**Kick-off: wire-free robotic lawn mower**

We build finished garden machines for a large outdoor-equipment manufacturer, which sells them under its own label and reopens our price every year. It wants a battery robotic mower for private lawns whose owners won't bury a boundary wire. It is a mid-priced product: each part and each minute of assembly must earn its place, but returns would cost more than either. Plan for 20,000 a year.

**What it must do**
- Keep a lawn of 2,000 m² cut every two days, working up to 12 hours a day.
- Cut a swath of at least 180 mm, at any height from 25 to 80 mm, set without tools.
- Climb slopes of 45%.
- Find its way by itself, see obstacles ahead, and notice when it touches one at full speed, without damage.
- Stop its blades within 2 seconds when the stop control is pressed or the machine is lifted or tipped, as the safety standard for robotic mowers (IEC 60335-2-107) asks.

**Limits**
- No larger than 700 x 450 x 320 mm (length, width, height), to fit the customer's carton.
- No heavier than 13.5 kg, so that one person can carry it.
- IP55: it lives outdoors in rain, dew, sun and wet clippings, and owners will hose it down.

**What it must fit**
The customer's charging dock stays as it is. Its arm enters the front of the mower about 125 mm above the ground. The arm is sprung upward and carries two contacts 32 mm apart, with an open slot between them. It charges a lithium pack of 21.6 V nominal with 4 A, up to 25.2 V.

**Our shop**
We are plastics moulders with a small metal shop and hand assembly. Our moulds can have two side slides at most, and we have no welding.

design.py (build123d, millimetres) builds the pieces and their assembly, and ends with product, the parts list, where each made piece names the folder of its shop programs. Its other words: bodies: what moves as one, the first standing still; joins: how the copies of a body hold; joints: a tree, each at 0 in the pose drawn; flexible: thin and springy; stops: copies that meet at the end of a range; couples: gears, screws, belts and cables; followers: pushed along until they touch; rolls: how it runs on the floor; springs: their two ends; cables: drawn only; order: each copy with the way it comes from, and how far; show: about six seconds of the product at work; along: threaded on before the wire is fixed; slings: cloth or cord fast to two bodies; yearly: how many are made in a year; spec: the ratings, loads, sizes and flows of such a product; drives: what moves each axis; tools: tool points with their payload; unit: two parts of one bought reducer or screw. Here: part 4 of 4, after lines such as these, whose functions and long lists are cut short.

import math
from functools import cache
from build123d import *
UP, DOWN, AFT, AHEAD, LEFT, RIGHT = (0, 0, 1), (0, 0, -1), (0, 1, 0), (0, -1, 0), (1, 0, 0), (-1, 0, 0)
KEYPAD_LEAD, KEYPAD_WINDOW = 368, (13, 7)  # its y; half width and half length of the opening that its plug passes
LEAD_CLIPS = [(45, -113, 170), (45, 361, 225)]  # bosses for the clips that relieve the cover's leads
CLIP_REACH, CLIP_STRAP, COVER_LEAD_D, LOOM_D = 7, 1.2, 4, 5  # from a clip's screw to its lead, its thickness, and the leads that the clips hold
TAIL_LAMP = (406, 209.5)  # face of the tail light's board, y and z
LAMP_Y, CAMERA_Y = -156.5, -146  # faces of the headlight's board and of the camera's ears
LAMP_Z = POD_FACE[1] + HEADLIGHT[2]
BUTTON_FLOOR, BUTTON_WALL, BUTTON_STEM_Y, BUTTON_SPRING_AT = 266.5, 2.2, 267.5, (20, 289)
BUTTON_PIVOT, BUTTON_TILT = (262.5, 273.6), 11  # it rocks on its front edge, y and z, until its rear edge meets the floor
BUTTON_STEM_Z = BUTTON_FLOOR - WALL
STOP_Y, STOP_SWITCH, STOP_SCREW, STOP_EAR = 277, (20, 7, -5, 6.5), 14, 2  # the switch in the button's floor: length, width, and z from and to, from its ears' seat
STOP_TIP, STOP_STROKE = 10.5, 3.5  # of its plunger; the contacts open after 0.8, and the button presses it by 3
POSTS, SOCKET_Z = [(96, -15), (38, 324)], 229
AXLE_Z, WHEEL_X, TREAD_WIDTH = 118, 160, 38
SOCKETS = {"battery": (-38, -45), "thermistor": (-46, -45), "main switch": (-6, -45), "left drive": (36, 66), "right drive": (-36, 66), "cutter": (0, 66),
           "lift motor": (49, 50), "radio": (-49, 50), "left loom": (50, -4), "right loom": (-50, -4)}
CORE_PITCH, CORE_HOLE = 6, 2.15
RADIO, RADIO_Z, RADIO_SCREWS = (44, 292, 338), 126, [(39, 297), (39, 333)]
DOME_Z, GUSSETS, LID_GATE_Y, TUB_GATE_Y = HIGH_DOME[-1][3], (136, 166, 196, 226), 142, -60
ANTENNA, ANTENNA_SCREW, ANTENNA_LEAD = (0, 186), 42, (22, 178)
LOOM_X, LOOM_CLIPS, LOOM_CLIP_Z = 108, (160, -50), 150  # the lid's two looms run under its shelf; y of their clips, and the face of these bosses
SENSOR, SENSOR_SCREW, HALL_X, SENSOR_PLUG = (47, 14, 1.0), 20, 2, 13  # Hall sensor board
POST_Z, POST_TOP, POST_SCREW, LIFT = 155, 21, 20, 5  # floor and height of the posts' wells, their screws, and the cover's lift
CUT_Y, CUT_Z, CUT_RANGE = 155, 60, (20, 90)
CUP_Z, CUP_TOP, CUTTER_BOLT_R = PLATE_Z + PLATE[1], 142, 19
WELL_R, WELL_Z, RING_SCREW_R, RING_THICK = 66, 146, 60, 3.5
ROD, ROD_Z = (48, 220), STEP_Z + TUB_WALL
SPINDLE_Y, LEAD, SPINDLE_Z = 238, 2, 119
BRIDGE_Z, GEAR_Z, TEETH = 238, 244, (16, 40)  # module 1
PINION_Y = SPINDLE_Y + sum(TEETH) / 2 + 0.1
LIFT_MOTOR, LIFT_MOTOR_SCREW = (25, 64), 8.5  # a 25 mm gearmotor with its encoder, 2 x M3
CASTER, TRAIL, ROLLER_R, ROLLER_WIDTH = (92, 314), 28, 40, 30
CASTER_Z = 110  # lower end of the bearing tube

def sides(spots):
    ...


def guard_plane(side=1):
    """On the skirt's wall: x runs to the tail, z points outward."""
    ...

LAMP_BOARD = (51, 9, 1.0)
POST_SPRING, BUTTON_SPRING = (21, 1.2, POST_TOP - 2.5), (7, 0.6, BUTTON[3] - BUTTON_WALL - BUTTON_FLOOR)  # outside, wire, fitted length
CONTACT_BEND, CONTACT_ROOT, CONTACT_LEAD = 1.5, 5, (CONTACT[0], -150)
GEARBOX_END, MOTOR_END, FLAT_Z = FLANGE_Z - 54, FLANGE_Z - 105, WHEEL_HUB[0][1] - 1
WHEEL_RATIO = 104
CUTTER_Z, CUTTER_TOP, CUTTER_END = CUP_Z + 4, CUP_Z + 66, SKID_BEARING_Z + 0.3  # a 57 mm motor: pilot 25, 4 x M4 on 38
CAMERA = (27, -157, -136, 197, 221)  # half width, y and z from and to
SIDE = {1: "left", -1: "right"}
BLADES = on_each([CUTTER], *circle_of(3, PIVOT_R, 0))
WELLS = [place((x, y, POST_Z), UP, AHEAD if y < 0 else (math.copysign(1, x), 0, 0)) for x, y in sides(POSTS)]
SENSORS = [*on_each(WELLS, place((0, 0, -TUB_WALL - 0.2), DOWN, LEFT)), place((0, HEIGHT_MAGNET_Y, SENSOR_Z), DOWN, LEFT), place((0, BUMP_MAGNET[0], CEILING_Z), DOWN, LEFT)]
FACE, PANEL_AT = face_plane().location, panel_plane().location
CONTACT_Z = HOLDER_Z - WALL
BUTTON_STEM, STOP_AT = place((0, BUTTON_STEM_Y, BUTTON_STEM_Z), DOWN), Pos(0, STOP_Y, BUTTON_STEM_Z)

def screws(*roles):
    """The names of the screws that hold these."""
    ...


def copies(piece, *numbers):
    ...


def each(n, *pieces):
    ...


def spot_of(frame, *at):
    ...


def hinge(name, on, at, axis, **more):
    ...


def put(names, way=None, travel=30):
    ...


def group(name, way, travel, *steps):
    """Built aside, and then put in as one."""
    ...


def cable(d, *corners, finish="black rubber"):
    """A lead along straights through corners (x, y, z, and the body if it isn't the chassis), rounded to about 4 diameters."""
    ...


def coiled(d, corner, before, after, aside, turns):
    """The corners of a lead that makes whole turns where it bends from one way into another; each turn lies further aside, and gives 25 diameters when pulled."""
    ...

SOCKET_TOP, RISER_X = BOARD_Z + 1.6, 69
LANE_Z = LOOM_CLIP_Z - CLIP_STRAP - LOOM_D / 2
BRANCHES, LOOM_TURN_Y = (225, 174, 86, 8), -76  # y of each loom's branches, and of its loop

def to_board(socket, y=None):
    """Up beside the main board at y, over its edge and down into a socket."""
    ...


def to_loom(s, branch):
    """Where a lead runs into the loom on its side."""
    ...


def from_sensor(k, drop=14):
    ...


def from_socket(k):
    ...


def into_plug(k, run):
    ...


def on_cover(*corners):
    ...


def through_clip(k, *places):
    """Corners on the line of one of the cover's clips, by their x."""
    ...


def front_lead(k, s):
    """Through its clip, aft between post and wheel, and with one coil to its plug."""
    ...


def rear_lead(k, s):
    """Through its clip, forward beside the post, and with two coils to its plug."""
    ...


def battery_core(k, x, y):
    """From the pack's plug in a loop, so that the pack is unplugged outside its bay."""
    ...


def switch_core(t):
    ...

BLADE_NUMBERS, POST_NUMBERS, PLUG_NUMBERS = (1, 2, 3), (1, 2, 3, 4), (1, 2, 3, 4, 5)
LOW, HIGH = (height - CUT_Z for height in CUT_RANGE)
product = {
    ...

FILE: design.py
    "joins": [
        *[[*each(n, a, b), how] for n in (1, 2) for a, b, how in (
            ("Bearing 6801 outer", "Motor flange", "press"), ("Lip seal", "Motor flange", "press"), ("Tread", "Wheel rim", "overmould"), ("Wheel cover", "Wheel rim", "snap"),
            ("Wheel star", "Wheel cover", "glue"), ("Roller tyre", "Roller", "overmould"), ("Guard insert", "Guard", "glue"))],
        *[[f"Bearing 6801 inner-{n}", f"Wheel shaft-{n}", "press"] for n in (1, 2)],
        *[[f"Bearing 608 outer-{k}", "Lower chassis-1" if k < 5 else f"Roller-{(k - 3) // 2}", "press"] for k in range(1, 9)],
        *[[f"Bearing 608 inner-{k}", f"Caster stem-{(k - 1) // 2 % 2 + 1}", "press"] for k in range(1, 9)],  # a push fit on drawn rod, between collar and washer
        *[[f"Push-on washer-{k}", f"Caster stem-{(k - 1) % 2 + 1}", "press"] for k in (1, 2, 3, 4)],
        *[[f"Bearing 625 inner-{n}", "Lead screw-1", "press"] for n in (1, 2)],
        *[[name, "Lower chassis-1", "press"] for name in ("Guide rod-1", "Guide rod-2", "Bearing 625 outer-1")],
        *[[name, "Motor cup-1", "press"] for name in copies("Guide bush", 1, 2)],
        *[[f"Magnet-{n}", seat, "glue"] for n, seat in enumerate([*copies("Plunger", *POST_NUMBERS), "Shell-1", "Motor cup-1"], 1)],
        *[[f"Blade insert-{n}", "Blade disc-1", "press"] for n in BLADE_NUMBERS],  # knurled, and pressed in hot
        *[[*each(n, "Ball socket", "Ball stud"), "snap"] for n in POST_NUMBERS],  # each lets go at about 200 N; the chassis hangs on all four with 85
        *[[*each(1, a, b), how] for a, b, how in (
            ("Lift gear", "Lead screw", "press"), ("Lift pinion", "Lift motor shaft", "press"),
            ("Main switch", "Lower chassis", "snap"), ("Battery pad", "Battery", "glue"), ("Hatch seal", "Battery hatch", "glue"), ("Bumper", "Nose", "snap"), ("Keypad", "Top panel", "glue"), ("Panel film", "Keypad", "glue"),
            ("Tail lens", "Shell", "glue"), ("Window", "Bezel", "glue"), ("Headlight lens", "Bezel", "glue"), ("Window ring", "Bezel", "glue"))],
        ["Bearing 625 outer-2", "Lift bridge-1", "press"],
        ["Bearing 608 outer-9", "Skid holder-1", "press"],
    ],
    "joints": [
        *[joint for s, side in SIDE.items() for joint in (
            hinge(f"{side} wheel", "chassis", (s * WHEEL_X, 0, AXLE_Z), LEFT),
            hinge(f"{side} rotor", "chassis", (s * (WHEEL_X + GEARBOX_END), 0, AXLE_Z), LEFT),
            hinge(f"{side} swivel", "chassis", (s * CASTER[0], CASTER[1], CASTER_Z), UP),
            hinge(f"{side} roller", f"{side} swivel", (s * CASTER[0], CASTER[1] + TRAIL, ROLLER_R), LEFT))],
        {"name": "cutting height", "type": "slide", "on": "chassis", "moves": "carriage", "at": [0, ROD[1], CUT_Z + CUP_TOP], "axis": UP, "range": [LOW, HIGH]},
        hinge("lead screw", "chassis", (0, SPINDLE_Y, SPINDLE_Z), UP),
        hinge("lift pinion", "chassis", (0, PINION_Y, BRIDGE_Z), UP),
        hinge("disc", "carriage", (0, CUT_Y, CUT_Z + CUP_Z), UP),
        *[hinge(f"blade {n}", "disc", spot.position, UP) for n, spot in zip(BLADE_NUMBERS, BLADES)],
        hinge("skid plate", "disc", (0, CUT_Y, CUT_Z), UP),
        # The cover also gives 9 mm to the tail and 7 in the other level directions, on its rubber buffers and ball studs; only its lift is a joint here
        {"name": "cover lift", "type": "slide", "on": "chassis", "moves": "cover", "at": [*POSTS[0], POST_Z], "axis": UP, "range": [0, LIFT]},
        hinge("stop button", "cover", (0, *BUTTON_PIVOT), RIGHT, range=[0, BUTTON_TILT]),  # a knife edge on two ledges
        {"name": "stop plunger", "type": "slide", "on": "cover", "moves": "stop plunger", "at": spot_of(STOP_AT, 0, 0, STOP_TIP), "axis": DOWN, "range": [0, STOP_STROKE]},
    ],
    "stops": [
        {"joint": "cutting height", "at": LOW, "between": ["Motor cup-1", "Lower chassis-1"]},
        {"joint": "cutting height", "at": HIGH, "between": ["Motor cup-1", "Lift bridge-1"]},
        {"joint": "cover lift", "at": 0, "between": ["Plunger-1", "Upper chassis-1"]},
        {"joint": "cover lift", "at": LIFT, "between": ["Plunger-1", "Post cap-1"]},
        {"joint": "stop button", "at": 0, "between": ["Washer M4-1", "Shell-1"]},
        {"joint": "stop button", "at": BUTTON_TILT, "between": ["Stop button-1", "Shell-1"]},
        *[{"joint": "stop plunger", "at": end, "between": ["Switch plunger-1", "Stop switch-1"]} for end in (0, STOP_STROKE)],
    ],
    "followers": [{"joint": "stop plunger", "between": ["Switch plunger-1", "Stop button-1"], "toward": -1}],
    "couples": [
        *[{"follows": f"{side} rotor", "drive": f"{side} wheel", "ratio": WHEEL_RATIO, "between": each(n, "Wheel motor rotor", "Wheel shaft"), "unit": True} for n, side in enumerate(SIDE.values(), 1)],
        {"follows": "lead screw", "drive": "cutting height", "ratio": -360 / LEAD, "between": ["Lead screw-1", "Lead nut-1"], "unit": True},
        {"follows": "lift pinion", "drive": "lead screw", "ratio": -TEETH[1] / TEETH[0], "between": ["Lift pinion-1", "Lift gear-1"]},
    ],
    # On 21.6 V: 0.55 m/s, and 3.5 N m a wheel for a slope of 45%; 3600 rpm, or 38 m/s at the blades' tips; the lead screw locks itself
    "drives": [
        *[{"joint": f"{side} wheel", "by": each(n, "Wheel motor", "Wheel motor rotor"), "rated": 3.6, "peak": 8, "speed": 270} for n, side in enumerate(SIDE.values(), 1)],
        {"joint": "disc", "by": ["Cutter motor-1", "Cutter rotor-1"], "rated": 0.18, "peak": 0.36, "speed": 21600},
        {"joint": "cutting height", "by": ["Lift motor-1", "Lift motor shaft-1"], "rated": 100, "peak": 250, "speed": 3},
    ],
    "tools": [{"on": "Blade disc-1", "at": [0, CUT_Y, CUT_Z], "payload_kg": 0}],
    "rolls": {"along": AHEAD, "wheels": [[f"{side} {joint}", f"{piece}-{n}"] for joint, piece in (("wheel", "Tread"), ("roller", "Roller tyre")) for n, side in enumerate(SIDE.values(), 1)]},
    "springs": [
        *[{"copy": f"Post spring-{n}", "from": ["cover", spot_of(well, 0, 0, 2.5)], "to": ["chassis", spot_of(well, 0, 0, POST_TOP)]} for n, well in zip(POST_NUMBERS, WELLS)],
        *[{"copy": f"Button spring-{n}", "from": ["cover", [*at, BUTTON_FLOOR]], "to": ["stop button", [*at, BUTTON_FLOOR + BUTTON_SPRING[2]]]} for n, at in enumerate(sides([BUTTON_SPRING_AT]), 1)],
        {"copy": "Cutter bellows-1", "from": ["carriage", [0, CUT_Y, CUT_Z + CUP_Z]], "to": ["chassis", [0, CUT_Y, WELL_Z + 1.4]]},
    ],
    "slings": [[f"Post bellows-{n}", "chassis", "cover"] for n in POST_NUMBERS],
    # Supply: the 21.6 V battery (25.2 V full, 20 A) feeds the main board through a 15 A blade fuse and the main switch, by cores of 1.5 mm2; all peaks together
    #   are 13.4 A. A step-down converter, fed by the switch or the dock, gives 5 V 2 A (radio, camera, lamps, relay, the motors' Hall sensors), and a regulator 3.3 V 0.3 A.
    # Charge: the dock gives 4 A through the two contacts, a MOSFET, a diode and a fuse. The MOSFET is off until the controller finds the pack under 25.2 V and at 0 to 45 C.
    # Motor rail, 21.6 V 14 A, behind the 16 A stop relay: three bridge drivers for the wheels (1.3 A, peak 2.9 A each, on 0.34 mm2) and the cutter (3.5 A, peak 7 A, on
    #   0.75 mm2), each by one eight-core lead with its Hall signals; the controller reads their phase currents and faults, limits them to these peaks, and resets them.
    #   The Hall signals are pulled up and filtered at their sockets. An H-bridge drives the lift motor (0.15 A, limited to 0.32 A), whose lead also carries its encoder.
    # Brake: the cutter brakes with 6 A and stands in a second. With the relay open its 39 J go into a 4.7 ohm resistor, which is switched on above 27 V; 220 ohms across
    #   the relay keep the drivers awake for that, and are too many to drive with. The rail's voltage shows a welded relay.
    # Stop: the switch lies in the cover with its button. One break contact feeds the relay's 5 V coil, the other holds a MOSFET in series with it, so a press, any
    #   broken core or a pulled plug drops the relay; the controller reads both contacts, and holds the stop by a third switch in the row.
    # Hall boards, 3.3 V, a four-core lead each, with two linear sensors that are read every millisecond and compared with their values at rest. A post's magnet gives 80 mT
    #   seated, and 61 at the 1 mm (7 N) that counts as lifted; the shell's gives 60, 54 on the steepest slope, and 45 at the 3.5 mm that count as a collision; the
    #   carriage's gives 110 at the top, from where the encoder counts the height. A six-axis inertial sensor gives tilt, heading, and a lift by the wheels.
    # Serial lines with 5 V: the camera, which switches the headlight, and the radio module; a flat twin coax joins that to the antenna's two elements.
    #   The tail light has a 5 V output, the keypad four inputs.
    # The lid's leads run together into two looms, whose loops let it be held 200 above the chassis while they are plugged in, as do the coax's coils.
    #   The cover's five leads end in plugs, and their retractile coils let it be held 260 above its place. The cutter's lead is an arch that rolls with the carriage.
    "cables": [
        *[cable(d, *battery_core(k, SOCKETS[pad][0] + along, SOCKETS[pad][1]), finish=colour) for k, (d, pad, along, colour) in enumerate((
            (2.6, "battery", CORE_PITCH / 2, "red plastic"), (2.6, "battery", -CORE_PITCH / 2, "black rubber"), (1.5, "thermistor", 0, "white plastic")))],
        *[cable(2.6, *switch_core(t), finish="red plastic") for t in (1, -1)],
        *[cable(5, (s * (WHEEL_X + MOTOR_END), 0, AXLE_Z + 8), (s * 7, 0, AXLE_Z + 8), (s * 7, 45, AXLE_Z + 10), (x, y + 39, 172), (x, y + 39, SOCKET_TOP + 36), (x, y, SOCKET_TOP + 36), (x, y, SOCKET_TOP))
          for s, side in SIDE.items() for x, y in [SOCKETS[f"{side} drive"]]],
        cable(6, (0, CUT_Y, CUT_Z + CUTTER_TOP, "carriage"), (0, CUT_Y, 238), (0, 96, 238), (*SOCKETS["cutter"], SOCKET_TOP + 29), (*SOCKETS["cutter"], SOCKET_TOP)),
        cable(2.5, (0, PINION_Y, BRIDGE_Z - LIFT_MOTOR[1]), (0, PINION_Y, 141), (62, PINION_Y - 12, 141), (77, 225, 141), (77, 80, LANE_Z), *to_board("lift motor")),
        cable(2.5, (-26, RADIO[1] + 5, RADIO_Z + 1.6), (-26, RADIO[1] + 5, 139), (-58, 252, 139), (-77, 222, 141), (-77, 80, LANE_Z), *to_board("radio")),
        cable(2, (*ANTENNA_LEAD, DOME_Z), (*ANTENNA_LEAD, 247), (57, ANTENNA_LEAD[1], 247), (59, ANTENNA_LEAD[1], 156), (64, 240, 156), (31.2, 266, 156),
              *coiled(2, (31.2, RADIO[1] + 5, 156), AFT, DOWN, RIGHT, 2), (26, RADIO[1] + 5, RADIO_Z + 1.6)),
        # the looms, and the leads that run into them
        *[cable(LOOM_D, to_loom(s, k), to_loom(s, k + 1)) for s in SIDE for k in range(len(BRANCHES) - 1)],
        *[cable(LOOM_D, to_loom(s, -1), (s * LOOM_X, LOOM_TURN_Y, LANE_Z), (s * RISER_X, LOOM_TURN_Y, LANE_Z), *to_board(f"{side} loom", 31)) for s, side in SIDE.items()],
        *[cable(2.5, *from_sensor(k), (s * 56, 284, LANE_Z), to_loom(s, 0)) for k, s in enumerate(SIDE, 2)],
        *[cable(2.5, *from_sensor(k), to_loom(s, 3)) for k, s in enumerate(SIDE)],
        *[cable(2.5, *from_sensor(k, 10), *ahead, (56, y, 237), (56, y, 156), (80, y - 14, 154), to_loom(1, 2)) for k, y, ahead in ((4, 120, [(SENSOR_PLUG, 142, 237)]), (5, 110, []))],
        *[cable(3, *from_socket(k), to_loom(s, branch)) for k, (s, branch) in enumerate(zip(2 * [*SIDE], (2, 2, 1, 1)))],
        cable(3, *from_socket(4), (-12, 296, LANE_Z), (-46, 268, LANE_Z + 4), to_loom(-1, 0)),
        # the cover's leads: headlight, camera, charging contacts, tail light, keypad and stop switch
        cable(2.5, *on_cover((0, LAMP_Y + LAMP_BOARD[2], LAMP_Z), (0, -142, LAMP_Z), (0, -142, CAMERA[4]))),
        cable(COVER_LEAD_D, *on_cover((0, CAMERA[2], 207), (0, LEAD_CLIPS[0][1] - CLIP_REACH, 207)), *through_clip(0, 0), *front_lead(0, 1)),
        *[cable(2, *on_cover((s * CONTACT_LEAD[0], CONTACT_LEAD[1], CONTACT_Z), (s * CONTACT_LEAD[0], CONTACT_LEAD[1], 144), (s * CONTACT_LEAD[0] + 4, -126, 148)), *through_clip(1, -14, -24), finish=colour)
          for s, colour in ((1, "red plastic"), (-1, "black rubber"))],
        cable(COVER_LEAD_D, *through_clip(1, -24), *front_lead(1, -1)),
        cable(COVER_LEAD_D, *on_cover((0, TAIL_LAMP[0] - LAMP_BOARD[2], TAIL_LAMP[1]), (0, 392, TAIL_LAMP[1])), *through_clip(2, 14), *rear_lead(2, 1)),
        cable(COVER_LEAD_D, *on_cover((0, KEYPAD_LEAD, spot_of(PANEL_AT, 0, 36, 0)[2])), *through_clip(3, 0), *rear_lead(3, -1)),
        cable(COVER_LEAD_D, *on_cover(spot_of(STOP_AT, 0, STOP_SWITCH[1] / 2, -3), (0, 319, BUTTON_STEM_Z - 3)), *coiled(COVER_LEAD_D, (0, 319, 215), DOWN, AFT, LEFT, 3), (13.8, 364, 215), *into_plug(4, 16)),
    ],
    "order": [
        put("Lower chassis-1"),
        put("Main switch-1", DOWN),
        put(copies("Bump stop", 1, 2), AHEAD),
        put(screws("bump stops"), AFT, 15),
        *[put(each(k, "Bearing 608 outer", "Bearing 608 inner"), DOWN if k % 2 else UP, 15) for k in (1, 2, 3, 4)],
        *[step for n, side in enumerate(SIDE.values(), 1) for step in (
            *group(f"{side} caster", DOWN, 60,
                   put(f"Caster stem-{n}"), put(f"Collar-{n}", UP, 60), put(f"Collar-{n + 2}", RIGHT, 45), put(copies("Set screw", n, n + 2), AFT, 10),
                   *group(f"{side} roller", RIGHT, 40, put(f"Roller-{n}"), put(f"Roller tyre-{n}", LEFT, 40),
                          put(each(2 * n + 3, "Bearing 608 outer", "Bearing 608 inner"), LEFT, 15), put(each(2 * n + 4, "Bearing 608 outer", "Bearing 608 inner"), RIGHT, 15)),
                   put(f"Push-on washer-{n + 2}", RIGHT, 10)),
            put(f"Push-on washer-{n}", UP, 10))],
        *[step for n, (s, side) in enumerate(SIDE.items(), 1) for step in (
            *group(f"{side} drive", (s, 0, 0), 120,
                   put(f"Motor flange-{n}"), put(each(n, "Bearing 6801 outer", "Bearing 6801 inner"), (-s, 0, 0)), put(f"Pilot O-ring-{n}", (-s, 0, 0)),
                   put(each(n, "Wheel gearbox", "Wheel shaft", "Wheel motor", "Wheel motor rotor"), (-s, 0, 0), 60),
                   put(screws(f"{side} gearbox"), (s, 0, 0)), put(f"Lip seal-{n}", (s, 0, 0), 35), put(f"Motor O-ring-{n}", (-s, 0, 0), 110)),
            put(screws(f"{side} drive"), (s, 0, 0)))],
        put(copies("Guide rod", 1, 2), UP),  # with PTFE grease, which also fills the slot and the room between the bushes: the screw lifts off their line, and a dry carriage binds
        # The lead screw's bearings are pressed on at the bench; a fork on the outer ring takes the force as each goes into its seat
        *group("cutter", UP, 190,
               put("Motor cup-1"), put("Guide bush-1", DOWN, 15), put(["Guide bush-2", "Magnet-6"], UP, 15),
               *group("lead screw", DOWN, 60, put(["Lead screw-1", "Lead nut-1"]), put(each(1, "Bearing 625 outer", "Bearing 625 inner"), DOWN, 15)),
               put(screws("lead nut"), UP), put(each(2, "Bearing 625 outer", "Bearing 625 inner"), UP, 15),
               put("Cutter O-ring-1", UP, 120), put(["Cutter motor-1", "Cutter rotor-1"], UP, 150),
               put("Bellows ring-1", DOWN, 100), put("Cutter bellows-1", DOWN, 100), put("Motor plate-1", DOWN, 50), put(screws("cutter motor"), DOWN)),
        put(screws("bellows"), UP, 12),
        *group("bridge", UP, 70,
               put("Lift bridge-1"), put(["Lift motor-1", "Lift motor shaft-1"], DOWN),
               put(screws("lift motor"), UP), put("Lift pinion-1", UP)),
        put(screws("bridge"), UP),
        put("Lift gear-1", UP),
        put(["Main board-1", "Radio module-1"], UP, 60),
        put(screws("boards"), UP),
        put("Chassis seal-1", UP, 120),
        *group("lid", UP, 120,
               put("Upper chassis-1"), put(copies("Panel O-ring", *range(1, 8)), UP),
               put([*copies("Panel socket", *PLUG_NUMBERS), "Vent-1", "Satellite antenna-1"], UP), put(copies("Lock nut", *range(1, 7)), DOWN), put(screws("antenna"), UP),
               put(copies("Sensor board", *range(1, len(SENSORS) + 1)), DOWN), put(screws("sensors"), DOWN), put(copies("Loom clip", 1, 2, 3, 4), DOWN), put(screws("looms"), DOWN),
               *[step for n in POST_NUMBERS for step in group(
                   f"post {n}", UP, 30, put(f"Plunger-{n}"), put(f"Post spring-{n}", UP, 40), put(f"Post cap-{n}", UP), put(f"Rubber buffer-{n}", UP),
                   put(f"Post O-ring-{n}", DOWN), put(screws("buffers")[n - 1], DOWN, 45), put(f"Magnet-{n}", DOWN))],
               put(screws("caps"), UP), put(copies("Post bellows", *POST_NUMBERS), UP, 40), put(copies("Ball stud", *POST_NUMBERS), UP)),
        put(screws("lid"), UP),
        put(copies("Cable plug", *PLUG_NUMBERS), UP),  # they hang on the cover's coiled leads, and go on while it is held 260 above its place
        *group("battery", DOWN, 90, put("Battery-1"), put("Battery pad-1", UP)),
        *group("hatch", DOWN, 20, put("Battery hatch-1"), put("Hatch seal-1", UP)),
        put(screws("hatch"), DOWN),
        *[step for n, (s, side) in enumerate(SIDE.items(), 1) for step in (
            put(f"Wheel hub-{n}", (s, 0, 0)),
            *group(f"{side} wheel", (s, 0, 0), 40, put(f"Wheel rim-{n}"), put(f"Tread-{n}", (s, 0, 0), 45)),
            put([f"Hub screw-{n}", *screws(f"{side} wheel")], (s, 0, 0)),
            *group(f"{side} wheel cover", (s, 0, 0), 40, put(f"Wheel cover-{n}"), put(f"Wheel star-{n}", (s, 0, 0))))],
        put("Disc guard-1", DOWN, 50),
        put(copies("Thick washer M4", 2, 3, 4, 5), DOWN),
        put(screws("disc guard"), DOWN),
        put("Disc hub-1", DOWN, 40),
        *group("disc", DOWN, 30, put("Blade disc-1"), *[put(copies(piece, *BLADE_NUMBERS), DOWN, 15) for piece in ("Blade insert", "Blade", "Blade screw")]),
        put(screws("disc"), DOWN),
        *group("skid holder", DOWN, 20, put("Skid holder-1"), put(each(9, "Bearing 608 outer", "Bearing 608 inner"), DOWN)),
        put("Thick washer M4-1", DOWN),
        put(screws("skid bearing"), DOWN),
        put("Skid plate-1", DOWN),
        put(screws("skid"), DOWN),
        *group("cover", UP, 260,
               put("Shell-1"), put("Magnet-5", DOWN), put(["Stop switch-1", "Switch plunger-1"], DOWN), put(screws("stop switch"), DOWN),
               *group("tail light", AFT, 150, put("Tail lens-1"), put("Lamp board-2", AHEAD), put(screws("tail light"), AHEAD)),
               *group("top panel", UP, 80, put("Top panel-1"), put("Keypad-1", UP), put("Panel film-1", UP)),
               put(["Left strip-1", "Right strip-1"], UP, 80), put(screws("panels"), DOWN),
               *group("pod", UP, 100,
                      put("Bezel-1"), put(["Window-1", "Headlight lens-1", "Window ring-1"], AHEAD), put(["Camera-1", "Lamp board-1"], AFT, 40), put(screws("camera", "headlight"), AFT),
                      put("Hood-1", AFT, 40), put(screws("bezel"), AFT, 12)),
               put(screws("pod"), DOWN),
               put(copies("Button spring", 1, 2), UP),
               put("Stop button-1", UP), put("Washer M4-1", DOWN), put(screws("button"), DOWN),
               *group("contacts", DOWN, 40, put("Contact holder-1"), put(copies("Charging contact", 1, 2), DOWN), put(screws("contacts"), DOWN)),
               put(screws("holder"), DOWN), put(copies("Lead clip", 1, 2, 3, 4), DOWN), put(screws("leads"), DOWN),
               *group("nose", DOWN, 100, put("Nose-1"), put("Bumper-1", AHEAD)),
               put(screws("nose"), DOWN),
               put(copies("Ball socket", *POST_NUMBERS), DOWN), put(screws("sockets"), DOWN),
               *group("skirt", DOWN, 100,
                      put("Skirt-1"), put(["Tail band-1", "Left band-1", "Right band-1"], UP, 90), put(screws("bands"), UP),
                      *[step for n, s in enumerate(SIDE, 1) for step in (
                          *group(f"guard {n}", (s, 0, 0), 30, put(f"Guard-{n}"), put(f"Guard insert-{n}", (s, 0, 0))),
                          put(screws("guards")[2 * n - 2:2 * n], tuple(-guard_plane(s).z_dir)))]),
               put(screws("skirt"), DOWN)),
    ],
    "show": [
        {"light": True, "seconds": 0.5},
        {"move": {"cutting height": LOW}, "seconds": 1.2},
        {"move": {"roll": 600, "disc": -3600}, "seconds": 3, "steady": True},
        {"move": {"cutting height": HIGH, "disc": -4320}, "seconds": 1.2},
        {"move": {"stop button": BUTTON_TILT}, "seconds": 0.4},
    ],
    "spec": {"grams": 12000, "volts": 21.6, "ip": 55},
}
